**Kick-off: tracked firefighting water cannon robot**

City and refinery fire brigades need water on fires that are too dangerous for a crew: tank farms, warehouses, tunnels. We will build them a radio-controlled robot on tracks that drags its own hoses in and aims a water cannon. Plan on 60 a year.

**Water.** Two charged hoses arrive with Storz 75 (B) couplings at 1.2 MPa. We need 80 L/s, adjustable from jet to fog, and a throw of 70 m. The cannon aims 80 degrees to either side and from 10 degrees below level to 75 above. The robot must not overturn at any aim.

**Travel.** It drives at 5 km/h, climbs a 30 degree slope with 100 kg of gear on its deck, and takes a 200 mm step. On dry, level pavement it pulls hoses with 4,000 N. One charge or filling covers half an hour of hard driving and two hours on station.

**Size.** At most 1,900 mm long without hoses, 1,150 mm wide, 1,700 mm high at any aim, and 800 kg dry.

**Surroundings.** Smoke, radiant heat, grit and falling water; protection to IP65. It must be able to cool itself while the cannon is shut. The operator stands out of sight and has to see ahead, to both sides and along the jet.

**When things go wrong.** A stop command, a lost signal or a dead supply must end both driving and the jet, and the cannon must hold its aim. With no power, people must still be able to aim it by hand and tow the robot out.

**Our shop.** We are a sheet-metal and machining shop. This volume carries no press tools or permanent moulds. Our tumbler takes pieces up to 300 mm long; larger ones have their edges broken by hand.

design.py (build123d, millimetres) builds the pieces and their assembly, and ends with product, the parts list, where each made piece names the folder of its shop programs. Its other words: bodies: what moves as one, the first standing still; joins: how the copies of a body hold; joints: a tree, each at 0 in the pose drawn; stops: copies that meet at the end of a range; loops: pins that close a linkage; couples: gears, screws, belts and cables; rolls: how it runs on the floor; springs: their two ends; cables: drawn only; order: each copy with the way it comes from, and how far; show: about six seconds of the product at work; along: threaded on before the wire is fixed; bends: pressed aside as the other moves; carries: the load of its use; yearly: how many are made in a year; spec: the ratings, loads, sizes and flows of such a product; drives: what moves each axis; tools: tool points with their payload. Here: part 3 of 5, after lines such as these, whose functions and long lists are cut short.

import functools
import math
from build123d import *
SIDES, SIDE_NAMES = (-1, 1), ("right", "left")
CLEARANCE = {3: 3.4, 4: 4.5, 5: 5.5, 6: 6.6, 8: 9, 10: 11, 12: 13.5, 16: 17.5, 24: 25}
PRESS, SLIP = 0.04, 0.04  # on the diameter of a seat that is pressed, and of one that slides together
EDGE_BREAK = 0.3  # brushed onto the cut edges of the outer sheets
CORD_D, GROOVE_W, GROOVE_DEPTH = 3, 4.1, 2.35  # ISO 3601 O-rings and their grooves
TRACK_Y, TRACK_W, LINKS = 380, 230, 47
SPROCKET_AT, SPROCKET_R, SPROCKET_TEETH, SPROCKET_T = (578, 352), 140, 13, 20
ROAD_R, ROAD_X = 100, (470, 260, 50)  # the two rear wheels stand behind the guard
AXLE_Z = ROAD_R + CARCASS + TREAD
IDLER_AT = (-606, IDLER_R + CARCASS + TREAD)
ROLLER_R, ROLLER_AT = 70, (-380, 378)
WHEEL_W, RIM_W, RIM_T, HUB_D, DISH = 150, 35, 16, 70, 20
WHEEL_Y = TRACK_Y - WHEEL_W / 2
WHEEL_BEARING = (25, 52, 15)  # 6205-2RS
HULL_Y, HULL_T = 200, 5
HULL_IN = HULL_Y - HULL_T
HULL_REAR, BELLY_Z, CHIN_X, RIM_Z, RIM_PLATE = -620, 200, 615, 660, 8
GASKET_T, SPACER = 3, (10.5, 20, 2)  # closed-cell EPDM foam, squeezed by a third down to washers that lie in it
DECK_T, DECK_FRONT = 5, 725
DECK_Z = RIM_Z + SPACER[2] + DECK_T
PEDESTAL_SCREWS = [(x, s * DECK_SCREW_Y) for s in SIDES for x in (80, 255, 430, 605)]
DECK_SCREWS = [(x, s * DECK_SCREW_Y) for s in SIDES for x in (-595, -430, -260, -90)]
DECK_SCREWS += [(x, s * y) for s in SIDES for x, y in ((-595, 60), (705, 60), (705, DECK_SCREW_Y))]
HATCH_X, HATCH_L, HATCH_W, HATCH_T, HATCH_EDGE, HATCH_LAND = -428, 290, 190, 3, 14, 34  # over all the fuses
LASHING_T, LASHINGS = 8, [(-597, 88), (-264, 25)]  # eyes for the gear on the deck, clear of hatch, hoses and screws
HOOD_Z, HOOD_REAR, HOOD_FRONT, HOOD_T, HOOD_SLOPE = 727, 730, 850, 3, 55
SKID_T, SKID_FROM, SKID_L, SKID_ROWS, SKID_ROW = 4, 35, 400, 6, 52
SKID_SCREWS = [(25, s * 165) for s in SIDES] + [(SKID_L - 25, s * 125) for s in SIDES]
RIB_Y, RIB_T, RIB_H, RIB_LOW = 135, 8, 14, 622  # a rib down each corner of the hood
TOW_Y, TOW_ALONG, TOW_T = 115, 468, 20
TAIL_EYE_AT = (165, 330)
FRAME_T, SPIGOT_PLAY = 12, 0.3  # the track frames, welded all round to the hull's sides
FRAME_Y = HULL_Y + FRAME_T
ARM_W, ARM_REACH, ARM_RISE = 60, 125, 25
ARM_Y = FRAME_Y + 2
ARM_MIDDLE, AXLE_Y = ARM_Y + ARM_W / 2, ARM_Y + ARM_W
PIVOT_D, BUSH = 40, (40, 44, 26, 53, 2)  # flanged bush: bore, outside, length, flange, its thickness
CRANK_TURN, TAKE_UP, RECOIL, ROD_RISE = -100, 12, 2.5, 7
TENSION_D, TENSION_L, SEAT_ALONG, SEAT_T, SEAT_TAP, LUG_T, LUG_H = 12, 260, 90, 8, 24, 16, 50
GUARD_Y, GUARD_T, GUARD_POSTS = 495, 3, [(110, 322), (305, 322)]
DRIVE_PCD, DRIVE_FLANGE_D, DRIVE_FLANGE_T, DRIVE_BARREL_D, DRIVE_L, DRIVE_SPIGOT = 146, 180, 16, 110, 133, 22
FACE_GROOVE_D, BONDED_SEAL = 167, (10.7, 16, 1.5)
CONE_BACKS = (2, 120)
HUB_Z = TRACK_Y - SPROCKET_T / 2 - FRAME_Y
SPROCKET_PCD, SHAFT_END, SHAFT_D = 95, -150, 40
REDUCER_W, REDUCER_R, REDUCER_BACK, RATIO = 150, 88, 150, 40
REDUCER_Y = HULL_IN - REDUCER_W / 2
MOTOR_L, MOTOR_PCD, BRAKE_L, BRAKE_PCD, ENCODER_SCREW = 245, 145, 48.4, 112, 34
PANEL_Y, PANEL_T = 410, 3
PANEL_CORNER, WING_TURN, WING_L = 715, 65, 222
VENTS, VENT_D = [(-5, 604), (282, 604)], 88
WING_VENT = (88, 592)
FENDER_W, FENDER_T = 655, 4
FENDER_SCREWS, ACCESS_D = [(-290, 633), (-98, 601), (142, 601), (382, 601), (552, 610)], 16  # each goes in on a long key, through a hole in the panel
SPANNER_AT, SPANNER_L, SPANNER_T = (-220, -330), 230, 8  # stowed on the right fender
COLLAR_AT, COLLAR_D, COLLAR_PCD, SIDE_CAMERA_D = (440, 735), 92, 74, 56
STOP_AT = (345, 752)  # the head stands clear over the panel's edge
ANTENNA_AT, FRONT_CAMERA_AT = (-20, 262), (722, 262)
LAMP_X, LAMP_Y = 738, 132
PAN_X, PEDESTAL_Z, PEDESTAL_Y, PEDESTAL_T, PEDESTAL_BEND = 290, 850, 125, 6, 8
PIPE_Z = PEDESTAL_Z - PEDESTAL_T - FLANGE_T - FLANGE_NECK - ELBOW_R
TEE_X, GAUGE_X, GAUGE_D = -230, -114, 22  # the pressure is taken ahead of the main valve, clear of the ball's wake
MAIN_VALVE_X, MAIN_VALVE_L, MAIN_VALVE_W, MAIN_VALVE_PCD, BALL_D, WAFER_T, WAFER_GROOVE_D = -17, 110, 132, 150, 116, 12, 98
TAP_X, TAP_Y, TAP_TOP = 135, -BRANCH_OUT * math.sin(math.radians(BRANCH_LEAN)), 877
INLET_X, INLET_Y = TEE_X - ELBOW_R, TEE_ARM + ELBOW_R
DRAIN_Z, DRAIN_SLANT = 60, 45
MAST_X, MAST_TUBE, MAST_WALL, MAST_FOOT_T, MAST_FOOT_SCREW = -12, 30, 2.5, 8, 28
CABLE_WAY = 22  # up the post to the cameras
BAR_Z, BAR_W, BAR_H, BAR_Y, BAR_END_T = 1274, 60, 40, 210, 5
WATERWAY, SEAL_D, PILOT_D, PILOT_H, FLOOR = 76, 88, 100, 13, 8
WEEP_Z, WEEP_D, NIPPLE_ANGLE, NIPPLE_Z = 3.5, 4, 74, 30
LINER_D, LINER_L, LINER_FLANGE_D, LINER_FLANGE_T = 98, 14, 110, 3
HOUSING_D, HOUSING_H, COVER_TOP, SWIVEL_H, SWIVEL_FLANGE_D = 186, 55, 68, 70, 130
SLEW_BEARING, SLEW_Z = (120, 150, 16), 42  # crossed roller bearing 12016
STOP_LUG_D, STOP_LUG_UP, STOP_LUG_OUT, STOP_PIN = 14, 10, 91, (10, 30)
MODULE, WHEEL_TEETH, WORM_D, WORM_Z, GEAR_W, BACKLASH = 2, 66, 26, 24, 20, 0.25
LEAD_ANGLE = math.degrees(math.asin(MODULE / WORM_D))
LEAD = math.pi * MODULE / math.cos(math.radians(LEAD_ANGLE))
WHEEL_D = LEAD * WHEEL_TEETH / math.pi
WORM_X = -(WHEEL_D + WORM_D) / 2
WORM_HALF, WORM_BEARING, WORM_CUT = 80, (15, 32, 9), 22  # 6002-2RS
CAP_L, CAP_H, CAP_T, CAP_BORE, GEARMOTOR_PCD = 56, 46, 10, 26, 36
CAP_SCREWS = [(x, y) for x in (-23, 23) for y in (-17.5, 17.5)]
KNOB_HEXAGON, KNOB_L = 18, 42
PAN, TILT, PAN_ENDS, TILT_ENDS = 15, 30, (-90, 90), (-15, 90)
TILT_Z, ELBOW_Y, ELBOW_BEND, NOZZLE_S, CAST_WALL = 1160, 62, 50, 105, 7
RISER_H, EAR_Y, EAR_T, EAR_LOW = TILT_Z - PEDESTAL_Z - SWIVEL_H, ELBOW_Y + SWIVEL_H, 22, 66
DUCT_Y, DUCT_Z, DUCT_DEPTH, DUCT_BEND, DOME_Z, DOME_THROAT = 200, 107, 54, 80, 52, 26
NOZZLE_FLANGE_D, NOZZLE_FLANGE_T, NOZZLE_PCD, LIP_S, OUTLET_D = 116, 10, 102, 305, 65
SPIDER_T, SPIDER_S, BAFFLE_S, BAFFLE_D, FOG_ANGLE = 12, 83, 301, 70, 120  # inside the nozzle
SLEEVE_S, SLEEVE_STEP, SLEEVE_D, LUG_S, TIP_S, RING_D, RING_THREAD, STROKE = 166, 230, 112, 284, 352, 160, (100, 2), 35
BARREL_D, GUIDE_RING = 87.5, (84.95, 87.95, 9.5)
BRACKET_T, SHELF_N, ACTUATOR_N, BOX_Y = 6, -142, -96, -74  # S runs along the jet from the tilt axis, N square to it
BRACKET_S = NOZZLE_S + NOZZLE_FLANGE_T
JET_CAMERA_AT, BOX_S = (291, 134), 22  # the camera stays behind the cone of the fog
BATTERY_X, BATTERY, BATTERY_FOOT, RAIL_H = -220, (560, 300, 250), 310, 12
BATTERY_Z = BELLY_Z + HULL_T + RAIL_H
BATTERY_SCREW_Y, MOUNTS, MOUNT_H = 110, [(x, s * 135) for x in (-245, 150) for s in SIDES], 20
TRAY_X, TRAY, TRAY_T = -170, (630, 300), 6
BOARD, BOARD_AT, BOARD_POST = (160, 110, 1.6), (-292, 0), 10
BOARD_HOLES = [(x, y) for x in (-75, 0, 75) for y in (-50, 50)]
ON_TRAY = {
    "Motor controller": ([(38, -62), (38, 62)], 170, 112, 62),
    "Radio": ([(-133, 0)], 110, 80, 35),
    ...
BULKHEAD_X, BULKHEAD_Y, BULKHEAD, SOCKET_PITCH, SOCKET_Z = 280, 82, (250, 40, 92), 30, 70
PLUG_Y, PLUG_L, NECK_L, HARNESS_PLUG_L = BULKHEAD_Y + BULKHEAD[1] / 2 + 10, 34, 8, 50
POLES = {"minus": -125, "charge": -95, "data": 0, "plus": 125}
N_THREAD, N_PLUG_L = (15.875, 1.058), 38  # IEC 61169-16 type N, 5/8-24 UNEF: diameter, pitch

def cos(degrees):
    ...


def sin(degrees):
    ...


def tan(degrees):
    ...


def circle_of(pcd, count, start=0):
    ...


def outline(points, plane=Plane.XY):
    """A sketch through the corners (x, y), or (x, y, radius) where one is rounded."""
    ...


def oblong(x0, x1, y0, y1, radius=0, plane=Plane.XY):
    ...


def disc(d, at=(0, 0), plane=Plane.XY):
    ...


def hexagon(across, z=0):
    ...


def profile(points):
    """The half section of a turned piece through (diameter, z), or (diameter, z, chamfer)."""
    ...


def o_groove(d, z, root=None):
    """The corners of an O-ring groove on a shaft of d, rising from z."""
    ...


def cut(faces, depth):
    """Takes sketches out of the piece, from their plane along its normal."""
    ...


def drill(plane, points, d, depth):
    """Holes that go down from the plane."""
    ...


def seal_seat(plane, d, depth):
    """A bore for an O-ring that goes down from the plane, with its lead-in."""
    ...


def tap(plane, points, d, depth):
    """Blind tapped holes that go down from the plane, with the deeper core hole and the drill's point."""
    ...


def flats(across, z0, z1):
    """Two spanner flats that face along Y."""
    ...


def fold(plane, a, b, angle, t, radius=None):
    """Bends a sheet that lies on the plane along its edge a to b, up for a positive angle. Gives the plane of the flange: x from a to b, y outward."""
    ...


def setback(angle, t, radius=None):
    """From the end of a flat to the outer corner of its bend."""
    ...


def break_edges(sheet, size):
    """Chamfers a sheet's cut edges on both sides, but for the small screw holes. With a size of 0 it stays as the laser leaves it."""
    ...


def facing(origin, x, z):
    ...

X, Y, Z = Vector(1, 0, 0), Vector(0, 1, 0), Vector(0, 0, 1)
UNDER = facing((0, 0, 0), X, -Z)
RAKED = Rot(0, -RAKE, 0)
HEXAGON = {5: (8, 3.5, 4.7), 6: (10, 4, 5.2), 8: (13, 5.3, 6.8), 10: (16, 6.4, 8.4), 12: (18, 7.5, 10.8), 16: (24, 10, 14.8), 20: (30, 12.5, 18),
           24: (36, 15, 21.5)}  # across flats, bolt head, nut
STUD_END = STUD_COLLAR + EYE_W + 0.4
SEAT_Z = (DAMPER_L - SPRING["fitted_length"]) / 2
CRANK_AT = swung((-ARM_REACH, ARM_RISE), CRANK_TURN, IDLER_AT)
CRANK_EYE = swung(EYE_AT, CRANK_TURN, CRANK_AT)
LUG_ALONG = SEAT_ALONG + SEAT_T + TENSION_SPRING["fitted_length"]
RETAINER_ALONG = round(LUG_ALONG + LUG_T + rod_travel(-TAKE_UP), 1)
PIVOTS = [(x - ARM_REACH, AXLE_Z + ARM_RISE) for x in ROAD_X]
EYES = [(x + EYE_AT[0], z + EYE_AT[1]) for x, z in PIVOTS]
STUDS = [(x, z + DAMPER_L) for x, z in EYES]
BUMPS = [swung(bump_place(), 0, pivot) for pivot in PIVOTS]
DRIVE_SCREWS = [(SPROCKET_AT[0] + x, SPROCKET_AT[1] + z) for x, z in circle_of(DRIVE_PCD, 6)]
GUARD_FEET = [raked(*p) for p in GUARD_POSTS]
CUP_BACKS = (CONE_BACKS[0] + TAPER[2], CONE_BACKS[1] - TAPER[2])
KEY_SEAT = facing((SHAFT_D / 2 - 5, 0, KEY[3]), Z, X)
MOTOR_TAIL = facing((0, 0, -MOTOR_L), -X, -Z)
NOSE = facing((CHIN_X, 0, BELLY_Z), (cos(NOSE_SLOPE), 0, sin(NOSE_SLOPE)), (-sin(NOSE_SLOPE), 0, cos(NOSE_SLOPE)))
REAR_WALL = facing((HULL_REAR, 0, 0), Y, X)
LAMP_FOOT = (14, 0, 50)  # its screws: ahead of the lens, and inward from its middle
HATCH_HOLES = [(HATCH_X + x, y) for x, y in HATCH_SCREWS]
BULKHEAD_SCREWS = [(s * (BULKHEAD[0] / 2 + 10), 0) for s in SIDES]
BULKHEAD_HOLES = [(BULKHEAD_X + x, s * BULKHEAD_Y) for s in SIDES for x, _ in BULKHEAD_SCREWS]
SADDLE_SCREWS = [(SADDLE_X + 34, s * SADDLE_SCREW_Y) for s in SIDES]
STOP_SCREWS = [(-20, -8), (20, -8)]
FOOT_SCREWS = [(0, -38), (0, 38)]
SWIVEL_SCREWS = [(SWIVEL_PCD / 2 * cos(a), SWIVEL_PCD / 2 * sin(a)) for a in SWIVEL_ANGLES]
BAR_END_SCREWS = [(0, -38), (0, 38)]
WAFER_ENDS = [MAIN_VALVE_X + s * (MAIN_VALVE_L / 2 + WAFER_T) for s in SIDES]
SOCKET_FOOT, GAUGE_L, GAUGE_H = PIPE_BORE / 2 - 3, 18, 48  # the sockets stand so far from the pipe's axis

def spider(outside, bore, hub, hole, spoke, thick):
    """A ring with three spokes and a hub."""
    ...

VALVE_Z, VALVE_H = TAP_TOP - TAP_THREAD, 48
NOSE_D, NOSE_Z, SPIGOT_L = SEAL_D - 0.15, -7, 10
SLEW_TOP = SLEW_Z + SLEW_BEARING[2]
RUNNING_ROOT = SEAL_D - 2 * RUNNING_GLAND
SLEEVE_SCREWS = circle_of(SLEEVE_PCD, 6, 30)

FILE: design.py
NOSE_GROOVES, SPIGOT_GROOVE = (NOSE_Z + 3, WEEP_Z + 2.5), SWIVEL_H + 3
DUST_GROOVE = SLEW_TOP + 3.5


def make_swivel_sleeve():
    """The turning waterway: a nose with two seals, the bearing's journal, a collar with the dust seal, a sealed spigot."""
    journal, end = SLEW_BEARING[0], SWIVEL_H + SPIGOT_L
    with BuildPart() as sleeve:
        revolve(profile([(WATERWAY, NOSE_Z, 1.5), (NOSE_D, NOSE_Z, 0.8), *[p for z in NOSE_GROOVES for p in o_groove(NOSE_D, z, RUNNING_ROOT)],
                         (NOSE_D, SLEW_Z + 0.2), (journal, SLEW_Z + 0.2, 0.8), (journal, SLEW_TOP), (SWIVEL_FLANGE_D, SLEW_TOP, 0.5),
                         *o_groove(SWIVEL_FLANGE_D, DUST_GROOVE), (SWIVEL_FLANGE_D, SWIVEL_H, 0.5), (NOSE_D, SWIVEL_H), *o_groove(NOSE_D, SPIGOT_GROOVE),
                         (NOSE_D, end, 0.8), (WATERWAY, end, 0.5)]), Axis.Z)
        drill(Plane.XY.offset(SWIVEL_H), SLEEVE_SCREWS, CLEARANCE[8], SWIVEL_H - SLEW_Z)
    return sleeve.part


GEAR_Z, SLEEVE_SCREW_Z = WORM_Z - GEAR_W / 2, SWIVEL_H - 47


def gear_section():
    """Involute teeth, with a tooth's middle on +X."""
    pitch, slant = WHEEL_D / 2, math.atan(tan(20) / cos(LEAD_ANGLE))
    base, root, tip = pitch * math.cos(slant), pitch - 1.25 * MODULE, pitch + MODULE
    involute = lambda a: math.tan(a) - a
    half = lambda r: math.degrees((LEAD / 2 - BACKLASH) / (2 * pitch) + involute(slant) - involute(math.acos(base / r)))
    spot, edges = lambda r, a: (r * cos(a), r * sin(a)), []
    for k in range(WHEEL_TEETH):
        a, step = 360 * k / WHEEL_TEETH, 360 / WHEEL_TEETH
        edges += [Edge.make_three_point_arc(*[spot(r, a - half(r)) for r in (root, pitch, tip)]),
                  Edge.make_line(spot(tip, a - half(tip)), spot(tip, a + half(tip))),
                  Edge.make_three_point_arc(*[spot(r, a + half(r)) for r in (tip, pitch, root)]),
                  Edge.make_line(spot(root, a + half(root)), spot(root, a + step - half(root)))]
    return Face(Wire(edges))


def wheel_blank():
    tip = WHEEL_D + 2 * MODULE
    with BuildPart() as blank:
        revolve(profile([(SEAL_D - 0.1, GEAR_Z, 0.5), (tip, GEAR_Z), (tip, GEAR_Z + GEAR_W), (126, GEAR_Z + GEAR_W), (126, SLEW_Z, 0.5),
                         (SEAL_D - 0.1, SLEW_Z, 0.5)]), Axis.Z)
        drill(UNDER, SLEEVE_SCREWS, CLEARANCE[8], SLEW_Z)
        drill(UNDER, SLEEVE_SCREWS, 14, SLEEVE_SCREW_Z)
    return blank.part


def make_worm_wheel():
    # hobbed straight across and lapped in with its own worm, which beds a throat 0.1 deep into each flank; no plunged throat
    twist = math.degrees(GEAR_W * tan(LEAD_ANGLE) / (WHEEL_D / 2))
    with BuildPart() as wheel:
        add(Solid.extrude_linear_with_rotation(Pos(0, 0, GEAR_Z) * Rot(0, 0, -twist / 2) * gear_section(), (0, 0, GEAR_Z), Z * GEAR_W, twist))
        extrude(disc(126, plane=Plane.XY.offset(GEAR_Z + GEAR_W)), SLEW_Z - GEAR_Z - GEAR_W)
        drill(UNDER, [(0, 0)], SEAL_D - 0.1, SLEW_Z)
        add(Solid.revolve(profile([(0, GEAR_Z), (SEAL_D + 0.9, GEAR_Z), (SEAL_D - 0.1, GEAR_Z + 0.5), (SEAL_D - 0.1, SLEW_Z - 0.5), (SEAL_D + 0.9, SLEW_Z),
                                   (0, SLEW_Z)]), 360, Axis.Z), mode=Mode.SUBTRACT)
        drill(UNDER, SLEEVE_SCREWS, CLEARANCE[8], SLEW_Z)
        drill(UNDER, SLEEVE_SCREWS, 14, SLEEVE_SCREW_Z)
    return wheel.part


WORM_SHOULDER, WORM_ROOT, WORM_TIP = WORM_HALF - WORM_BEARING[2], WORM_D - 2.5 * MODULE, WORM_D + 2 * MODULE
WORM_GAP = LEAD / 2 - 2.5 * MODULE * tan(20)  # at the root
TANG, KNOB_Z = 6, WORM_HALF + CAP_T + 1
WORM_END, WORM_TAIL, WORM_JOURNAL = WORM_HALF + 3, -KNOB_Z - 18, WORM_BEARING[0] + PRESS / 4


def worm_blank(stock=0):
    journal, neck = WORM_JOURNAL + stock, WORM_ROOT - 1.5
    with BuildPart() as blank:
        revolve(profile([(0, WORM_TAIL), (journal, WORM_TAIL, 1), (journal, -WORM_SHOULDER), (neck, -WORM_SHOULDER), (neck, -WORM_CUT), (WORM_TIP, -WORM_CUT),
                         (WORM_TIP, WORM_CUT), (neck, WORM_CUT), (neck, WORM_SHOULDER), (journal, WORM_SHOULDER), (journal, WORM_END, 0.8), (0, WORM_END)]),
                Axis.Z)
    return blank.part


def make_worm():
    """One right-hand start, with hardened flanks and ground journals. The motor's tang enters the slot at +Z, the hand knob sits on the flat at -Z."""
    rise = MODULE * 2.25 + 0.5
    flank = [(WORM_ROOT / 2, WORM_GAP / 2), (WORM_ROOT / 2 + rise, WORM_GAP / 2 + rise * tan(20))]
    turn = Solid.sweep(outline(flank + [(r, -z) for r, z in flank[::-1]], Plane.XZ), Edge.make_helix(LEAD, LEAD, WORM_D / 2), is_frenet=True)
    with BuildPart() as worm:
        add(worm_blank())
        cut([oblong(-10, 10, -TANG / 2 - 0.05, TANG / 2 + 0.05, plane=Plane.XY.offset(WORM_END))], -10)
        cut([oblong(-10, 10, WORM_BEARING[0] / 2 - 1, 10, plane=Plane.XY.offset(WORM_TAIL))], 16)
        for k in range(-4, 4):
            add(Pos(0, 0, k * LEAD) * turn, mode=Mode.SUBTRACT)
    return worm.part


def cap_section():
    return oblong(-CAP_L / 2, CAP_L / 2, -CAP_H / 2, CAP_H / 2, 5)


def end_cap(for_motor):
    """It holds a worm bearing's outer ring; its bore takes the gear motor's boss or a shaft seal."""
    top = Plane.XY.offset(CAP_T)
    with BuildPart() as cap:
        extrude(cap_section(), CAP_T)
        drill(top, [(0, 0)], CAP_BORE, CAP_T)
        drill(top, CAP_SCREWS, CLEARANCE[4], CAP_T)
        if for_motor:
            drill(top, circle_of(GEARMOTOR_PCD, 4), CLEARANCE[4], CAP_T)
            drill(UNDER, circle_of(GEARMOTOR_PCD, 4), 7.5, 5)
    return cap.part


def make_motor_cap():
    return end_cap(True)


def make_knob_cap():
    return end_cap(False)


KNOB_BORE = -WORM_TAIL - KNOB_Z + 1


def make_hand_knob():
    """With the power off, the ratchet spanner on its hexagon turns the monitor."""
    bore = WORM_BEARING[0] + 0.1
    with BuildPart() as knob:
        revolve(profile([(bore, 0, 0.5), (28, 0, 0.5), (28, 14), (38, 17), (38, 28, 3), (0, 28), (0, KNOB_BORE), (bore, KNOB_BORE)]), Axis.Z)
        extrude(hexagon(KNOB_HEXAGON, 28), KNOB_L - 28)
        drill(Plane.XZ.offset(14), [(0, 9)], 5, 14)
    return knob.part


GEARMOTOR_L = 140


def make_gear_motor():
    """Its face lies on z = 0; the body runs out along +Z to the encoder and the socket."""
    with BuildPart() as case:
        revolve(profile([(10.2, -3), (25.96, -3), (25.96, 0), (45, 0, 0.5), (45, 48), (43, 50), (43, 116), (45, 118), (45, GEARMOTOR_L - 8, 2),
                         (14, GEARMOTOR_L - 8), (14, GEARMOTOR_L), (0, GEARMOTOR_L), (0, 14), (10.2, 14)]), Axis.Z)
        drill(UNDER, circle_of(GEARMOTOR_PCD, 4), 4, 10)
    return case.part


def make_gear_motor_shaft():
    with BuildPart() as shaft:
        revolve(profile([(0, -16), (10, -16, 0.5), (10, 13.9), (0, 13.9)]), Axis.Z)
        flats(TANG, -16, -6)
    return shaft.part


# ---------------------------------------------------------------- monitor
EAR = facing((0, EAR_Y, RISER_H), -Z, -Y)  # the tilt swivel's base, with its worm on top


def riser_duct(wall):
    """One smooth waterway: up the column, over in its dome, flat under the tilt swivel, and round into it from the left. With wall: its outside.
    Rows: y, z, lean, half the depth fore and aft, half the thickness."""
    r, mouth = WATERWAY / 2, EAR_Y + LINER_L
    turn = DUCT_Y - mouth
    rows = [(0, SPIGOT_L + 1, 0, r, r), (-2, 32, 0, 44, r + 2)]
    rows += [(r + DOME_THROAT - (DOME_THROAT + thick) * cos(a), DOME_Z + (DOME_THROAT + thick) * sin(a), a, depth, thick)
             for a, depth, thick in ((0, 50, 43), (30, DUCT_DEPTH, 44), (60, DUCT_DEPTH, 36), (90, DUCT_DEPTH, 29))]
    rows += [(DUCT_Y - DUCT_BEND * (1 - cos(a)), DUCT_Z + DUCT_BEND * (1 - sin(a)), a, DUCT_DEPTH, 29) for a in (90, 60, 30)]
    rows += [(mouth + turn * cos(a), RISER_H - turn * (1 - sin(a)), -a, depth, thick)
             for a, depth, thick in ((0, DUCT_DEPTH, 30), (30, 51, 32), (60, 44, 35), (90, r, r))]
    place = lambda y, z, lean: facing((0, y, z), X, (0, sin(lean), cos(lean)))
    return Solid.make_loft([Wire([Edge.make_ellipse(a + wall + 0.01, b + wall, place(y, z, lean))]) for y, z, lean, a, b in rows])


def stop_lug(face, way):
    """A round finger on the flange that is screwed to a swivel's sleeve."""
    r = STOP_LUG_D / 2
    root = Plane(face.offset(-STOP_LUG_UP).origin + way * (SWIVEL_FLANGE_D / 2 - 5), z_dir=way)
    finger = Solid.make_cylinder(r, STOP_LUG_OUT - SWIVEL_FLANGE_D / 2 + 5, root)
    return finger.fillet(3, [finger.edges().filter_by(GeomType.CIRCLE).sort_by(Axis(root.origin, way))[-1]])


def ear_trim():
    """The tilt swivel's flange is cut back below, where it has no screws."""
    return EAR * Solid.make_cylinder(200, 100, Plane((EAR_LOW - 200, 0, -50)))


def riser_body():
    foot = profile([(0, 0), (SWIVEL_FLANGE_D, 0), (SWIVEL_FLANGE_D, 19), (84, 46), (0, 46)])
    ear = profile([(0, 0), (HOUSING_D, 0), (HOUSING_D, -EAR_T - 2), (96, -EAR_T - 8), (0, -EAR_T - 10)])
    with BuildPart() as body:
        add([riser_duct(CAST_WALL), Solid.revolve(foot, 360, Axis.Z), (EAR * Solid.revolve(ear, 360, Axis.Z)).intersect(ear_trim()).solids()[0],
             stop_lug(UNDER, -Y)])
    return body.part


def riser_room():
    """What the core leaves free, and its prints."""
    return [riser_duct(0), Solid.make_cylinder(WATERWAY / 2 + 1, 37, UNDER.offset(-SPIGOT_L - 1)),
            Solid.make_cylinder(WATERWAY / 2 + 1, 48, EAR.offset(-LINER_L))]


def make_riser():
    """A356, heat-treated to T6: it holds the pump's pressure and the jet's recoil."""
    with BuildPart() as riser:
        add(riser_body())
        seal_seat(UNDER, SEAL_D, SPIGOT_L + 1)
        drill(EAR, [(0, 0)], LINER_FLANGE_D, LINER_FLANGE_T)
        seal_seat(EAR.offset(-LINER_FLANGE_T), LINER_D, LINER_L - LINER_FLANGE_T)
        add(riser_duct(0), mode=Mode.SUBTRACT)
        tap(UNDER, SLEEVE_SCREWS, 8, 15)
        drill(EAR, SWIVEL_SCREWS, CLEARANCE[8], EAR_T + 10)
        drill(EAR.offset(-EAR_T), SWIVEL_SCREWS, 16, 10)
    return riser.part


ELBOW_IN, ELBOW_OUT = facing((0, ELBOW_Y, 0), X, Y), facing((NOZZLE_S, 0, 0), Y, X)
NOZZLE_SCREWS = circle_of(NOZZLE_PCD, 6, 30)


def elbow_duct(d, past):
    """From the tilt axis round into the line of the jet."""
    bend = Solid.revolve(disc(d, plane=Plane.YZ.offset(ELBOW_BEND)), 90, Axis((ELBOW_BEND, ELBOW_BEND, 0), -Z))
    return bend.fuse(Solid.make_cylinder(d / 2, NOZZLE_S - ELBOW_BEND + past, Plane.YZ.offset(ELBOW_BEND)),
                     Solid.make_cylinder(d / 2, ELBOW_Y - ELBOW_BEND + past, facing((0, ELBOW_BEND, 0), X, Y)))


def elbow_flange(d, thick, plane):
    """A cast flange with a coned back."""
    return plane * Solid.revolve(profile([(0, 0), (d, 0), (d, thick), (86, thick + 11), (0, thick + 13)]), 360, Axis.Z)


def elbow_body():
    with BuildPart() as body:
        add([elbow_duct(WATERWAY + 2 * CAST_WALL, -4), elbow_flange(SWIVEL_FLANGE_D, 19, ELBOW_IN.reverse()),
             elbow_flange(NOZZLE_FLANGE_D, 29, ELBOW_OUT.reverse()), stop_lug(ELBOW_IN, -X)])
    return body.part


def make_outlet_elbow():
    """A356, heat-treated to T6 like the riser."""
    with BuildPart() as elbow:
        add(elbow_body())
        add(elbow_duct(WATERWAY, 26), mode=Mode.SUBTRACT)
        seal_seat(ELBOW_IN, SEAL_D, SPIGOT_L + 1)
        tap(ELBOW_IN, SLEEVE_SCREWS, 8, 15)
        seal_seat(ELBOW_OUT, SEAL_D, NOZZLE_S - SPIDER_S)
        tap(ELBOW_OUT, NOZZLE_SCREWS, 6, 13)
    return elbow.part


NOZZLE_GROOVE, BARREL_GROOVE, GUIDE_GROOVES = SPIDER_S + SPIDER_T + 3, LIP_S - 25, (SLEEVE_S + 4, LIP_S - 14)


def fog_rise(widening):
    """The length of a cone at the fog's angle that widens by so much."""
    return widening / 2 / tan(FOG_ANGLE / 2)


def make_nozzle_body():
    """Along Z from the tilt axis: spigot, flange, the barrel that the sleeve slides on, with two guide rings 121 apart and one seal, and the flared lip."""
    start, (root, _, wide) = SPIDER_S + SPIDER_T, GUIDE_RING
    rear, front = ([(BARREL_D, z), (root, z), (root, z + wide + 0.2), (BARREL_D, z + wide + 0.2)] for z in GUIDE_GROOVES)
    with BuildPart() as body:
        revolve(profile([(WATERWAY, start), (NOSE_D, start, 0.8), *o_groove(NOSE_D, NOZZLE_GROOVE), (NOSE_D, NOZZLE_S), (NOZZLE_FLANGE_D, NOZZLE_S, 0.5),
                         (NOZZLE_FLANGE_D, BRACKET_S, 0.5), (BARREL_D, BRACKET_S), *rear, *o_groove(BARREL_D, BARREL_GROOVE, RUNNING_ROOT), *front,
                         (BARREL_D, LIP_S, 1), (OUTLET_D + 19, LIP_S), (OUTLET_D, LIP_S - fog_rise(19)), (OUTLET_D, 170), (WATERWAY, 125)]), Axis.Z)
        drill(Plane.XY.offset(BRACKET_S), NOZZLE_SCREWS, CLEARANCE[6], NOZZLE_FLANGE_T)
    return body.part


def make_nozzle_spider():
    return spider(SEAL_D - 0.4, WATERWAY, 21, 12.5, 6, SPIDER_T)


STEM_ENDS = (SPIDER_S - 17, BAFFLE_S + 19)


def make_baffle_stem():
    (tail, tip), foot = STEM_ENDS, SPIDER_S + SPIDER_T
    with BuildPart() as stem:
        revolve(profile([(0, tail), (12, tail, 1.2), (12, foot - 3.5), (9.5, foot - 3.5), (9.5, foot), (18, foot, 0.5), (18, BAFFLE_S, 0.5), (9.5, BAFFLE_S),
                         (9.5, BAFFLE_S + 3.5), (12, BAFFLE_S + 3.5),
                         (12, tip, 1.2), (0, tip)]), Axis.Z)
        flats(15, foot + 12, foot + 26)
    return stem.part


def make_baffle():
    """Its cone and the lip leave a ring of 2,100 mm2: 80 L/s at 0.8 MPa, as a fog until the sleeve comes forward and gathers it.
    That takes 1 MPa under the monitor and 1.2 MPa at the couplings."""
    with BuildPart() as baffle:
        revolve(profile([(12, BAFFLE_S), (26, BAFFLE_S), (BAFFLE_D, BAFFLE_S + fog_rise(BAFFLE_D - 26)), (BAFFLE_D, BAFFLE_S + 18, 1), (30, BAFFLE_S + 18),
                         (30, BAFFLE_S + 28, 1), (12, BAFFLE_S + 28)]), Axis.Z)
        flats(24, BAFFLE_S + 19, BAFFLE_S + 28)
    return baffle.part


RING_S, SLEEVE_END = LUG_S + BRACKET_T, TIP_S - 12


def make_pattern_sleeve():
    d, _ = RING_THREAD
    with BuildPart() as sleeve:
        revolve(profile([(SEAL_D, SLEEVE_S + 3), (SEAL_D + 2, SLEEVE_S), (SLEEVE_D - 14, SLEEVE_S, 1), (SLEEVE_D - 14, SLEEVE_STEP - 10),
                         (SLEEVE_D, SLEEVE_STEP + 15), (SLEEVE_D, LUG_S), (d - 3.5, LUG_S), (d - 3.5, LUG_S + 4), (d, LUG_S + 4), (d, RING_S + 18, 1.3),
                         (d - 4, RING_S + 18), (d - 4, SLEEVE_END, 0.5), (SEAL_D, SLEEVE_END, 1)]), Axis.Z)
    return sleeve.part


def make_sleeve_lug():
    """A ring between sleeve and fog ring; the actuator's rod is screwed to its tongue at -Y."""
    with BuildPart() as lug:
        extrude([disc(SLEEVE_D + 8), outline([(-30, -40), (30, -40), (14, ACTUATOR_N - 14, 10), (-14, ACTUATOR_N - 14, 10)])], BRACKET_T)
        drill(Plane.XY.offset(BRACKET_T), [(0, 0)], RING_THREAD[0] + 0.5, BRACKET_T)
        drill(Plane.XY.offset(BRACKET_T), [(0, ACTUATOR_N)], CLEARANCE[8], BRACKET_T)
    return lug.part


FOG_TEETH, FOG_SLOT, FOG_DEPTH = 12, 10, 8


def make_fog_ring():
    """With the sleeve drawn back the fog runs along its cone, and the teeth break it up."""
    d, _ = RING_THREAD
    with BuildPart() as ring:
        revolve(profile([(d, RING_S), (122, RING_S, 1), (122, RING_S + 22), (136, RING_S + 26), (136, TIP_S - 26), (RING_D, TIP_S - 20), (RING_D, TIP_S, 2),
                         (d - 3.5 + 24 * tan(FOG_ANGLE / 2), TIP_S), (d - 3.5, SLEEVE_END),
                         (d - 3.5, RING_S + 23), (d + 1, RING_S + 23), (d + 1, RING_S + 19), (d, RING_S + 19)]), Axis.Z)
        cut([Rot(0, 0, 360 * (k + 0.5) / FOG_TEETH) * oblong(40, RING_D, -FOG_SLOT / 2, FOG_SLOT / 2, plane=Plane.XY.offset(TIP_S)) for k in range(FOG_TEETH)],
            -FOG_DEPTH)
    return ring.part


ACTUATOR_SCREWS = [(s * 15, ACTUATOR_N) for s in SIDES]
JET_CAMERA_SCREWS = [(JET_CAMERA_AT[0] + s * 18, JET_CAMERA_AT[1]) for s in SIDES]
BOX_SCREWS, BOX_FLOOR = [(BOX_S + s * 35, 0) for s in SIDES], 6


def make_nozzle_bracket(edge=EDGE_BREAK):
    """X along the jet from the tilt axis. A ring on the nozzle's flange, a shelf out to the camera, and an arm back to the junction box."""
    t, r, web = BRACKET_T, 8, Plane.YZ.offset(BRACKET_S)
    back = setback(90, t, r)
    low, right, (s, y) = SHELF_N - t + back, BOX_Y + back, JET_CAMERA_AT
    with BuildPart() as bracket:
        extrude(outline([(-30, low), (30, low), (30, -62, 10), (60, -36, 20), (60, 36, 20), (26, 62, 20), (-26, 62, 20), (right + 4, 38), (right + 4, 32),
                         (right, 32), (right, -32), (right + 4, -32), (right + 4, -38), (-30, -62, 10)], web), t)
        shelf = fold(web, (30, low), (-30, low), 90, t, r)
        flat = lambda s, y: (30 - y, s - BRACKET_S - back)
        extrude(outline([flat(BRACKET_S + back, -30), flat(BRACKET_S + back, 30), (*flat(185, 30), 20), (*flat(s - 44, y + 26), 20),
                         (*flat(s + 36, y + 26), 10), (*flat(s + 36, y - 26), 10), (*flat(s - 24, y - 26), 10), (*flat(190, -30), 20)], shelf), t)
        arm = fold(web, (right, -32), (right, 32), -90, t, r)
        extrude(outline([(0, 0), (64, 0), (64, BRACKET_S - BOX_S + 48, 10), (0, BRACKET_S - BOX_S + 48, 10)], arm), t)
        front = web.offset(t)
        drill(front, [(0, 0)], SEAL_D + 1, t)
        drill(front, NOZZLE_SCREWS + ACTUATOR_SCREWS, CLEARANCE[6], t)
        drill(Plane.XY.offset(SHELF_N), JET_CAMERA_SCREWS, CLEARANCE[6], t)
        drill(Plane.XZ.offset(-BOX_Y), BOX_SCREWS, 6, t)
        break_edges(bracket.part, edge)
    return bracket.part


ACTUATOR_L = 124
ROD_END = LUG_S - BRACKET_S - BRACKET_T


def make_actuator():
    with BuildPart() as case:
        revolve(profile([(0, 0), (50, 0, 1), (50, 60), (56, 62), (56, ACTUATOR_L - 12, 4), (30, ACTUATOR_L - 12), (30, ACTUATOR_L, 1), (16.1, ACTUATOR_L),
                         (16.1, 80 - STROKE), (0, 80 - STROKE)]), Axis.Z)
        drill(UNDER, [(x, 0) for x, _ in ACTUATOR_SCREWS], 6, 14)
    return case.part


def make_actuator_rod():
    with BuildPart() as rod:
        revolve(profile([(0, 80), (16, 80), (16, ROD_END, 0.5), (8, ROD_END), (8, ROD_END - 16), (0, ROD_END - 16)]), Axis.Z)
    return rod.part


# ---------------------------------------------------------------- lamps, cameras and electrics
def barrel(d, long):
    """A camera's round housing, with its window in a hood at +Z."""
    return profile([(0, -long / 2), (d, -long / 2, d / 10), (d, long / 2, 1.5), (d - 10, long / 2), (d - 10, long / 2 - 8), (0, long / 2 - 8)])


def round_camera(d, long, high, foot):
    """It looks along X, so high above its foot."""
    with BuildPart() as camera:
        add(facing((0, 0, high), Y, X) * Solid.revolve(barrel(d, long), 360, Axis.Z))
        extrude(foot, 6)
        extrude(oblong(-26, 26, -14, 14, 6), high - d / 2 + 8)
    return camera.part


def make_jet_camera():
    with BuildPart() as camera:
        add(round_camera(92, 80, 62, oblong(-30, 30, -22, 22, 6)))
        drill(UNDER, [(s - JET_CAMERA_AT[0], 0) for s, _ in JET_CAMERA_SCREWS], 6, 14)
    return camera.part


def make_front_camera():
    with BuildPart() as camera:
        add(round_camera(60, 80, 96, oblong(-26, 26, -48, 48, 6)))
        drill(Plane.XY.offset(6), FOOT_SCREWS, CLEARANCE[6], 6)
    return camera.part


SIDE_CAMERA_L = 150


def make_side_camera():
    with BuildPart() as camera:
        revolve(barrel(SIDE_CAMERA_D, SIDE_CAMERA_L), Axis.Z)
    return camera.part


def make_mast_camera():
    """It stands out along Z from the end of the bar: a wide-angle lens to the side, one fore and one aft."""
    with BuildPart() as camera:
        extrude(oblong(-30, 30, -62, 62, 18), 48)
        chamfer(camera.edges().group_by(Axis.Z)[-1], 5)
        revolve(profile([(0, 48), (40, 48), (40, 62, 3), (26, 62), (26, 58), (0, 58)]), Axis.Z)
        extrude(disc(30, (0, 22), Plane.YZ), 40, both=True)
        drill(UNDER, BAR_END_SCREWS, 6, 14)
    return camera.part


LAMP = (170, 66, 40)  # width, height, middle


def make_lamp():
    """A finned LED floodlight on its foot, shining along X."""
    wide, high, middle = LAMP
    back = Plane.YZ.offset(-22)
    with BuildPart() as lamp:
        extrude(oblong(-wide / 2, wide / 2, middle - high / 2, middle + high / 2, 8, back), 26)
        extrude(oblong(-60, 60, 0, 12, plane=Plane.YZ.offset(-8)), 10)
        extrude(oblong(-8, 22, -60, 60), 5)
        extrude([oblong(y - 2, y + 2, middle - 28, middle + 28, plane=back) for y in range(-70, 71, 14)], -20)
        cut([lamp_window(4)], -4)
        drill(Plane.XY.offset(5), [(LAMP_FOOT[0], y) for y in (-LAMP_FOOT[2], 0, LAMP_FOOT[2])], CLEARANCE[6], 5)
    return lamp.part


def lamp_window(x):
    wide, high, middle = LAMP
    return oblong(9 - wide / 2, wide / 2 - 9, middle - high / 2 + 9, middle + high / 2 - 9, 4, Plane.YZ.offset(x))


def make_lamp_lens():
    with BuildPart() as lens:
        extrude(lamp_window(0), 3)
    return lens.part


def make_stop_station():
    """Its back lies on z = 0; the button stands on its +Y side."""
    with BuildPart() as box:
        extrude(oblong(-33, 33, -34, 26, 5), 64)
        extrude(disc(30, (0, 32), Plane.XZ.offset(-26)), -16)
        drill(UNDER, STOP_SCREWS, 5, 10)
        drill(UNDER, [(u, -w) for u, w in STOP_SCREWS], 5, 10)
    return box.part


def make_stop_button():
    with BuildPart() as button:
        revolve(profile([(0, 0), (24, 0), (24, 7), (40, 9), (40, 22, 5), (0, 22)]), Axis.Z)
    return button.part


def make_antenna():
    with BuildPart() as antenna:
        revolve(profile([(0, -22), (16, -22, 1), (16, 0), (30, 0), (30, 40, 4), (14, 40), (14, 385), (36, 392), (36, 425, 9), (0, 425)]), Axis.Z)
    return antenna.part


def make_junction_box():
    with BuildPart() as box:
        extrude(oblong(-54, 54, -42, 42, 10), 34)
        chamfer(box.edges().group_by(Axis.Z)[-1], 4)
        screws = [(s - BOX_S, 0) for s, _ in BOX_SCREWS]
        drill(Plane.XY.offset(34), screws, CLEARANCE[6], 34)
        drill(Plane.XY.offset(34), screws, 11, 34 - BOX_FLOOR)
    return box.part


def socket_x(k):
    return (k - 3.5) * SOCKET_PITCH


SOCKET_FACE = Plane.XZ.offset(BULKHEAD_Y - PLUG_Y)


def make_deck_bulkhead():
    """A sealed block of eight M12 sockets that face +Y, each coded for its plug, with an M23 socket down through the deck."""
    long, wide, high = BULKHEAD
    with BuildPart() as block:
        extrude(oblong(-long / 2, long / 2, -wide / 2, wide / 2, 5), high)
        extrude(oblong(-long / 2 - 20, long / 2 + 20, -wide / 2, wide / 2, 5), 7)
        revolve(profile([(0, 0), (26, 0), (26, -NECK_L), (23, -NECK_L), (23, -NECK_L - 10, 0.6), (0, -NECK_L - 10)]), Axis.Z)
        extrude([disc(16, (socket_x(k), SOCKET_Z), Plane.XZ.offset(-wide / 2)) for k in range(8)], -10)
        cut([disc(12, (socket_x(k), SOCKET_Z), SOCKET_FACE) for k in range(8)], 9)
        drill(Plane.XY.offset(7), BULKHEAD_SCREWS, CLEARANCE[6], 7)
    return block.part


def make_cable_plug():
    with BuildPart() as plug:
        revolve(profile([(0, -8), (12, -8, 0.6), (12, 0), (15, 0), (15, 10), (13, 11), (14, 24), (10, PLUG_L), (0, PLUG_L)]), Axis.Z)
    return plug.part


def make_socket_cap():
    """IEC 61076-2 M12 x 1"""
    with BuildPart() as cap:
        revolve(profile([(0, -8), (12, -8, 0.6), (12, 0), (15, 0), (15, 7, 1), (0, 7)]), Axis.Z)
    return cap.part


def round_plug(thread_d, d, long):
    """A plug whose union nut goes 11 deep onto its socket."""
    with BuildPart() as plug:
        revolve(profile([(thread_d, 0), (d, 0, 0.5), (d, long - 6, 1), (d - 2, long - 6), (d - 2, long), (0, long), (0, 11), (thread_d, 11)]), Axis.Z)
    return plug.part


def make_harness_plug():
    """It passes the deck's hole: it is drawn up on its loop of cable, mated in the open, and goes back down with the bulkhead."""
    return round_plug(23, 26, HARNESS_PLUG_L)

def make_coax_plug():
    return round_plug(N_THREAD[0], 21, N_PLUG_L)


def make_coax_bulkhead():
    """A socket at each end, and a sealed hexagon on the outside of the wall."""
    d, _ = N_THREAD
    with BuildPart() as bulkhead:
        revolve(profile([(0, -21), (d, -21, 0.6), (d, 16, 0.6), (0, 16)]), Axis.Z)
        extrude(hexagon(22), 4)
    return bulkhead.part


def make_cable_bush():
    """Pushed up through the pedestal and the mast's foot, until its barb springs out inside the post."""
    grip = PEDESTAL_T + MAST_FOOT_T
    with BuildPart() as bush:
        revolve(profile([(17, -2, 0.8), (26, -2, 0.8), (26, 0), (CABLE_WAY, 0), (CABLE_WAY, grip), (CABLE_WAY + 1.5, grip), (CABLE_WAY - 2, grip + 4),
                         (17, grip + 4, 0.8)]), Axis.Z)
    return bush.part


def make_battery():
    """Feet at both ends, terminals behind, four tapped bosses in the lid."""
    long, wide, high = BATTERY
    with BuildPart() as pack:
        extrude(oblong(-long / 2, long / 2, -wide / 2, wide / 2, 12), high)
        extrude(oblong(-BATTERY_FOOT - 20, BATTERY_FOOT + 20, -130, 130, 8), 5)
        extrude([disc(24, (y, high - 40), Plane.YZ.offset(-long / 2)) for y in POLES.values()], -18)
        drill(Plane.XY.offset(5), [(a * BATTERY_FOOT, b * BATTERY_SCREW_Y) for a in SIDES for b in SIDES], CLEARANCE[10], 5)
        drill(Plane.XY.offset(high), MOUNTS, 6, 14)
    return pack.part


def make_tray_mount():
    with BuildPart() as mount:
        revolve(profile([(0, -10), (6, -10, 0.6), (6, 0), (25, 0), (25, MOUNT_H), (6, MOUNT_H), (6, MOUNT_H - 10), (0, MOUNT_H - 10)]), Axis.Z)
    return mount.part


def box_feet(name):
    places, long, _, _ = ON_TRAY[name]
    return [(x + s * (long / 2 + 8), y) for x, y in places for s in SIDES]


TRAY_SCREWS = [(BATTERY_X + x, y) for x, y in MOUNTS]
BOX_FEET = [p for name in ON_TRAY for p in box_feet(name)]
BOARD_POSTS = [(BOARD_AT[0] + x, BOARD_AT[1] + y) for x, y in BOARD_HOLES]


def make_tray():
    top = Plane.XY.offset(TRAY_T)
    with BuildPart() as tray:
        extrude(oblong(TRAY_X - TRAY[0] / 2, TRAY_X + TRAY[0] / 2, -TRAY[1] / 2, TRAY[1] / 2, 12), TRAY_T)
        drill(top, TRAY_SCREWS, CLEARANCE[6], TRAY_T)
        drill(top, BOX_FEET, 5, TRAY_T)
        drill(top, BOARD_POSTS, 3, TRAY_T)
    return tray.part


def make_tray_box(name):
    """A sealed unit with a foot at each end and a row of terminals on top."""
    _, long, wide, high = ON_TRAY[name]
    with BuildPart() as unit:
        extrude(oblong(-long / 2, long / 2, -wide / 2, wide / 2, 5), high)
        extrude(oblong(-long / 2 - 15, long / 2 + 15, -14, 14, 4), 6)
        extrude([disc(11, terminal_at(name, k), Plane.XY.offset(high)) for k in range(TERMINALS[name])], 8)
        drill(Plane.XY.offset(6), [(s * (long / 2 + 8), 0) for s in SIDES], CLEARANCE[5], 6)
    return unit.part


TERMINALS = {"Motor controller": 5, "Radio": 4, "Converter": 3, "Contactor": 3, "Precharge resistor": 2, "Safety relay": 1, "Fuse": 2, "Branch fuse": 2}


def terminal_at(name, k):
    return ((k + 0.5) / TERMINALS[name] - 0.5) * ON_TRAY[name][1], 0


def make_board_post():
    with BuildPart() as post:
        extrude(hexagon(5.5), BOARD_POST)
        extrude(disc(3), -6)
        drill(Plane.XY.offset(BOARD_POST), [(0, 0)], 3, 7)
    return post.part


def make_control_board():
    long, wide, thick = BOARD
    with BuildPart() as board:
        extrude(oblong(-long / 2, long / 2, -wide / 2, wide / 2), thick)
        drill(Plane.XY.offset(thick), BOARD_HOLES, 3.2, thick)
    return board.part


def wall_fitting(head):
    """An M32 neck through the wall, from a head on its outside."""
    with BuildPart() as fitting:
        revolve(profile([(0, -40), (30, -40), (30, -18), (32, -18), (32, 0), *head]), Axis.Z)
    return fitting.part


def make_isolator():
    with BuildPart() as switch:
        add(wall_fitting([(64, 0), (64, 10, 3), (30, 10), (30, 16), (0, 16)]))
        extrude(oblong(-30, 30, -6, 6, 4, Plane.XY.offset(16)), 18)
    return switch.part


def make_charging_socket():
    return wall_fitting([(48, 0), (48, 6), (42, 6), (42, 12), (46, 12), (46, 30, 3), (0, 30)])


def make_tail_stop():
    return wall_fitting([(60, 0), (60, 4, 1), (30, 4), (30, 16), (0, 16)])


def make_release_handle():
    """Pulled and given a quarter turn, it holds one brake off, so that the dead robot can be towed."""
    with BuildPart() as handle:
        revolve(profile([(0, -40), (10, -40), (10, -18), (16, -18), (16, 0), (10, 0), (10, 26), (0, 26)]), Axis.Z)
        extrude(hexagon(22), 6)
        extrude(oblong(-30, 30, -7, 7, 6, Plane.XY.offset(26)), 16)
    return handle.part


def make_breather():
    with BuildPart() as vent:
        extrude(hexagon(17), 8)
        revolve(profile([(0, -10), (12, -10, 0.8), (12, 0), (0, 0)]), Axis.Z)
    return vent.part


def make_set_screw(d, length):
    with BuildPart() as screw:
        revolve(profile([(0, -length), (d, -length, 0.6), (d, 0), (0, 0)]), Axis.Z)
        cut([hexagon(d / 2)], -0.4 * length)
    return screw.part


# ---------------------------------------------------------------- where each copy stands
def across(side, at, y):
    """On a line across the robot through (x, z), with its Z pointing out to that side."""
    return facing((at[0], side * y, at[1]), X, side * Y).location


def upright(side, at, y, thick):
    """A piece that is drawn lying flat, stood up between y and y + thick on that side."""
    return across(-1, at, y if side < 0 else -y - thick)


def both(points, y, turn=Location()):
    return [across(s, p, y) * turn for s in SIDES for p in points]


def pattern(places, points, z, turn=Location()):
    return [place * Pos(*p, z) * turn for place in places for p in points]


def along(places, *zs, turn=Location()):
    return [place * Pos(0, 0, z) * turn for place in places for z in zs]


def on_panels(points, depth=0, turn=Location()):
    return [RAKED * place for place in both(points, PANEL_Y - depth, turn)]


FLIP, HERE = Rot(180, 0, 0), [Location()]
ROAD_AT = [(x, AXLE_Z) for x in ROAD_X]
STATIONS = both(ROAD_AT, WHEEL_Y) + both([IDLER_AT], WHEEL_Y) + both([ROLLER_AT], WHEEL_Y)
WHEEL_SEATS = along(STATIONS, DISH, WHEEL_W - DISH - WHEEL_BEARING[2])
DAMPERS = [Pos(x, s * ARM_MIDDLE, z) for s in SIDES for x, z in EYES]
DRIVES = both([SPROCKET_AT], FRAME_Y)
TAPERS = [place for drive in DRIVES for place in (drive * Pos(0, 0, CUP_BACKS[0]) * FLIP, drive * Pos(0, 0, CUP_BACKS[1]))]
REDUCERS = [Pos(SPROCKET_AT[0], s * REDUCER_Y, SPROCKET_AT[1]) for s in SIDES]
MOTORS = [place * facing((-REDUCER_BACK, 0, 0), Y, X).location for place in REDUCERS]
BRAKES = [place * MOTOR_TAIL.location for place in MOTORS]
ROD_WAY = Vector(cos(ROD_RISE), 0, sin(ROD_RISE))
TENSIONERS = [facing((CRANK_EYE[0], s * ARM_MIDDLE, CRANK_EYE[1]), s * Y.cross(ROD_WAY), ROD_WAY).location for s in SIDES]
PINS = both(PIVOTS, FRAME_Y) + both([CRANK_AT], FRAME_Y)
SKID = NOSE.location * Pos(SKID_FROM, 0, 0) * FLIP
WINGS = [RAKED * facing((PANEL_CORNER, s * PANEL_Y, 0), (cos(WING_TURN), -s * sin(WING_TURN), 0), (sin(WING_TURN), s * cos(WING_TURN), 0)).location
         for s in SIDES]
SCREENS = [place for s, wing in zip(SIDES, WINGS) for place in [RAKED * across(s, p, PANEL_Y) for p in VENTS] + [wing * Pos(WING_VENT[0], -s * WING_VENT[1])]]
COLLARS = on_panels([COLLAR_AT])
STOPS = [RAKED * across(-1, STOP_AT, PANEL_Y - PANEL_T) * Rot(0, 180, 0), RAKED * across(-1, STOP_AT, PANEL_T - PANEL_Y)]
FRONT_CAMERA = RAKED * Pos(*FRONT_CAMERA_AT, FENDER_W)
LAMPS = [Pos(LAMP_X, s * LAMP_Y, HOOD_Z) for s in SIDES]
BAR_ENDS = [across(-1, (MAST_X, BAR_Z + BAR_H / 2), BAR_Y), across(-1, (MAST_X, BAR_Z + BAR_H / 2), -BAR_Y) * Rot(0, 180, 0)]
INLETS = [facing((INLET_X, s * INLET_Y, PIPE_Z), (0, s * sin(DRAIN_SLANT), -cos(DRAIN_SLANT)), -X).location for s in SIDES]
VALVE = Pos(TAP_X, TAP_Y, VALVE_Z) * Rot(0, 0, -70)
BALL, GAUGE = across(1, (MAIN_VALVE_X, PIPE_Z), 0), Pos(GAUGE_X, 0, PIPE_Z + SOCKET_FOOT)
WAFERS = [facing((x, 0, PIPE_Z), Y, -s * X).location for s, x in zip(SIDES, WAFER_ENDS)]
SPANNER = RAKED * Pos(*SPANNER_AT, FENDER_W)
BULKHEADS = [Pos(BULKHEAD_X, s * BULKHEAD_Y, DECK_Z) * Rot(0, 0, 90 - 90 * s) for s in SIDES]
PACK = Pos(BATTERY_X, 0, BATTERY_Z)
ON_WALL = lambda at: REAR_WALL.location * Pos(*at) * FLIP

PAN_BASE = Pos(PAN_X, 0, PEDESTAL_Z)
RISER = PAN_BASE * Rot(0, 0, PAN) * Pos(0, 0, SWIVEL_H)
JET = RISER * Pos(0, 0, RISER_H) * Rot(0, -TILT, 0)
NOZZLE = JET * Plane.YZ.location
SWIVELS, SWIVEL_TURNS = [PAN_BASE, RISER * EAR.location], (PAN, TILT + 90)
ROTORS = [base * Rot(0, 0, turn) for base, turn in zip(SWIVELS, SWIVEL_TURNS)]
WORM_AXES = [base * facing((WORM_X, 0, WORM_Z), X, Y).location for base in SWIVELS]
WORMS = [axis * Rot(0, 0, WHEEL_TEETH * turn % 360) for axis, turn in zip(WORM_AXES, SWIVEL_TURNS)]
MOTOR_CAPS, KNOB_CAPS = along(WORM_AXES, WORM_HALF), along(WORM_AXES, -WORM_HALF, turn=FLIP)
KNOBS = along(WORMS, -KNOB_Z, turn=FLIP)
WORM_SEATS = along(WORM_AXES, -WORM_HALF, WORM_SHOULDER)
ACTUATOR = NOZZLE * Pos(0, ACTUATOR_N, BRACKET_S + BRACKET_T)
JUNCTION = JET * facing((BOX_S, BOX_Y, 0), X, -Y).location

# the piece that takes them, their thread, their places
WELD_NUTS = [
    ("Hull bottom", 8, pattern([SKID], SKID_SCREWS, -HULL_T, FLIP)),
    *[(f"Hull side {side}", 8, [RAKED * across(s, p, HULL_IN) * FLIP for p in FENDER_SCREWS]) for s, side in zip(SIDES, SIDE_NAMES)],
    *[(f"Hull side {side}", 24, [across(s, CRANK_AT, HULL_IN) * FLIP]) for s, side in zip(SIDES, SIDE_NAMES)],
    ("Fender right", 6, along([SPANNER], -FENDER_T, turn=FLIP)),
    ("Hull rim", 10, pattern(HERE, DECK_SCREWS + PEDESTAL_SCREWS, RIM_Z - RIM_PLATE, FLIP)),
    *[("Deck", d, pattern(HERE, holes, DECK_Z - DECK_T, FLIP)) for d, holes in ((6, BULKHEAD_HOLES), (8, SADDLE_SCREWS), (10, HATCH_HOLES))],
]
NUT_SIZES = (6, 8, 10, 24)

AT = {
    # hull
    "Hull bottom": HERE,
    "Hull side right": [Pos(0, -HULL_Y)],
    "Hull side left": [Pos(0, HULL_Y)],
    "Hull rim": [Pos(0, 0, RIM_Z - RIM_PLATE)],
    "Floor rail": [Pos(BATTERY_X + s * BATTERY_FOOT, 0, BELLY_Z + HULL_T) for s in SIDES],
    "Nose hood": HERE,
    "Hood rib": [upright(s, (0, 0), RIB_Y - RIB_T / 2, RIB_T) for s in SIDES],
    "Tow eye": [NOSE.location * facing((TOW_ALONG, s * TOW_Y - TOW_T / 2, 0), X, Y).location for s in SIDES]
    + [facing((HULL_REAR, s * TAIL_EYE_AT[0] - TOW_T / 2, TAIL_EYE_AT[1]), -Z, Y).location for s in SIDES],
    **{f"Weld nut M{d}": [place for _, size, places in WELD_NUTS if size == d for place in places] for d in NUT_SIZES},
    "Skid plate": [SKID],
    "Skid screw": pattern([SKID], SKID_SCREWS, SKID_T),
    "Deck gasket": [Pos(0, 0, RIM_Z)],
    "Gasket spacer": pattern(HERE, DECK_SCREWS + PEDESTAL_SCREWS, RIM_Z) + pattern(HERE, HATCH_HOLES, DECK_Z),
    "Deck": [Pos(0, 0, DECK_Z - DECK_T)],
    "Lashing eye": [upright(s, (x, DECK_Z), y - LASHING_T / 2, LASHING_T) for s in SIDES for x, y in LASHINGS],
    "Deck screw": pattern(HERE, DECK_SCREWS, DECK_Z),
    "Hatch gasket": [Pos(HATCH_X, 0, DECK_Z)],
    "Hatch": [Pos(HATCH_X, 0, DECK_Z + SPACER[2])],
    "Hatch screw": pattern(HERE, HATCH_HOLES, DECK_Z + SPACER[2] + HATCH_T),
    # running gear
    "Track": [Pos(0, s * TRACK_Y) for s in SIDES],
    "Track frame": [upright(s, (0, 0), HULL_Y, FRAME_T) for s in SIDES],
    "Swing arm": [upright(s, p, ARM_Y, ARM_W) for s in SIDES for p in PIVOTS] + [upright(s, CRANK_AT, ARM_Y, ARM_W) * Rot(0, 0, CRANK_TURN) for s in SIDES],
    "Pivot bush": [place for pin in PINS for place in (pin, pin * Pos(0, 0, ARM_W + 2 * BUSH[4]) * FLIP)],
    "Pivot pin": PINS,
    "Pivot nut": both(PIVOTS, HULL_Y, FLIP),
    "Damper": DAMPERS,
    "Damper rod": DAMPERS,
    "Damper spring": along(DAMPERS, SEAT_Z),
    "Preload ring": along(DAMPERS, SEAT_Z),
    "Damper pin": both(EYES, ARM_Y) + both([CRANK_EYE], ARM_Y),
    "Damper stud": both(STUDS, FRAME_Y),
    "Stud washer": both(STUDS, FRAME_Y + STUD_END),
    "Stud nut": both(STUDS, FRAME_Y + STUD_END + 2),
    "Bump post": both(BUMPS, FRAME_Y),
    "Bump sleeve": both(BUMPS, ARM_Y),
    "Road wheel": STATIONS[:6],
    "Idler": STATIONS[6:8],
    "Top roller": STATIONS[8:],
    "Wheel bearing inner": WHEEL_SEATS,
    "Wheel bearing outer": WHEEL_SEATS,
    "Bearing spacer": along(STATIONS, DISH + WHEEL_BEARING[2]),
    "Wheel axle": both(ROAD_AT, AXLE_Y) + both([IDLER_AT], AXLE_Y) + both([ROLLER_AT], AXLE_Y),
    "Roller boss": both([ROLLER_AT], FRAME_Y),
    "Axle nut": along(STATIONS, WHEEL_W - DISH),
    "Tension lug": [place * Pos(0, FRAME_Y - ARM_MIDDLE, LUG_ALONG) for place in TENSIONERS],
    "Tension bolt": TENSIONERS,
    "Tension nut": along(TENSIONERS, SEAT_ALONG - HEXAGON[TENSION_D][2]),
    "Spring seat": along(TENSIONERS, SEAT_ALONG),
    "Tension spring": along(TENSIONERS, SEAT_ALONG + SEAT_T),
    "Retaining nut": along(TENSIONERS, RETAINER_ALONG),
    "Guard post": both(GUARD_FEET, FRAME_Y),
    "Guard right": [RAKED * Pos(0, -GUARD_Y)],
    "Guard left": [RAKED * Pos(0, GUARD_Y)],
    "Guard screw": both(GUARD_FEET, GUARD_Y),
    # track drives
    "Drive housing": DRIVES,
    "Housing seal": along(DRIVES, GROOVE_DEPTH / 2),
    "Sealing washer": both(DRIVE_SCREWS, FRAME_Y + DRIVE_FLANGE_T),
    "Drive screw": both(DRIVE_SCREWS, FRAME_Y + DRIVE_FLANGE_T + BONDED_SEAL[2]),
    "Drive bearing cup": TAPERS,
    "Drive bearing cone": TAPERS,
    "Drive seal": along(DRIVES, DRIVE_L, turn=FLIP),
    "Drive shaft": DRIVES,
    "Shaft nut": along(DRIVES, CONE_BACKS[0], turn=FLIP),
    "Drive key": [place * KEY_SEAT.location for place in DRIVES],
    "Sprocket": along(DRIVES, HUB_Z),
    "Sprocket bolt": pattern(DRIVES, circle_of(SPROCKET_PCD, 6), HUB_Z + SPROCKET_T),
    "Reducer": REDUCERS,
    "Reducer output": both([SPROCKET_AT], REDUCER_Y),
    "Reducer input": MOTORS,
    "Drive motor": MOTORS,
    "Drive rotor": MOTORS,
    "Motor screw": pattern(MOTORS, circle_of(MOTOR_PCD, 4, 45), -12, FLIP),
    "Brake": BRAKES,
    "Brake disc": BRAKES,
    "Brake screw": pattern(BRAKES, circle_of(BRAKE_PCD, 3, 90), BRAKE_L),
    "Encoder": along(BRAKES, BRAKE_L),
    "Encoder screw": pattern(BRAKES, circle_of(2 * ENCODER_SCREW, 2), BRAKE_L + 4),
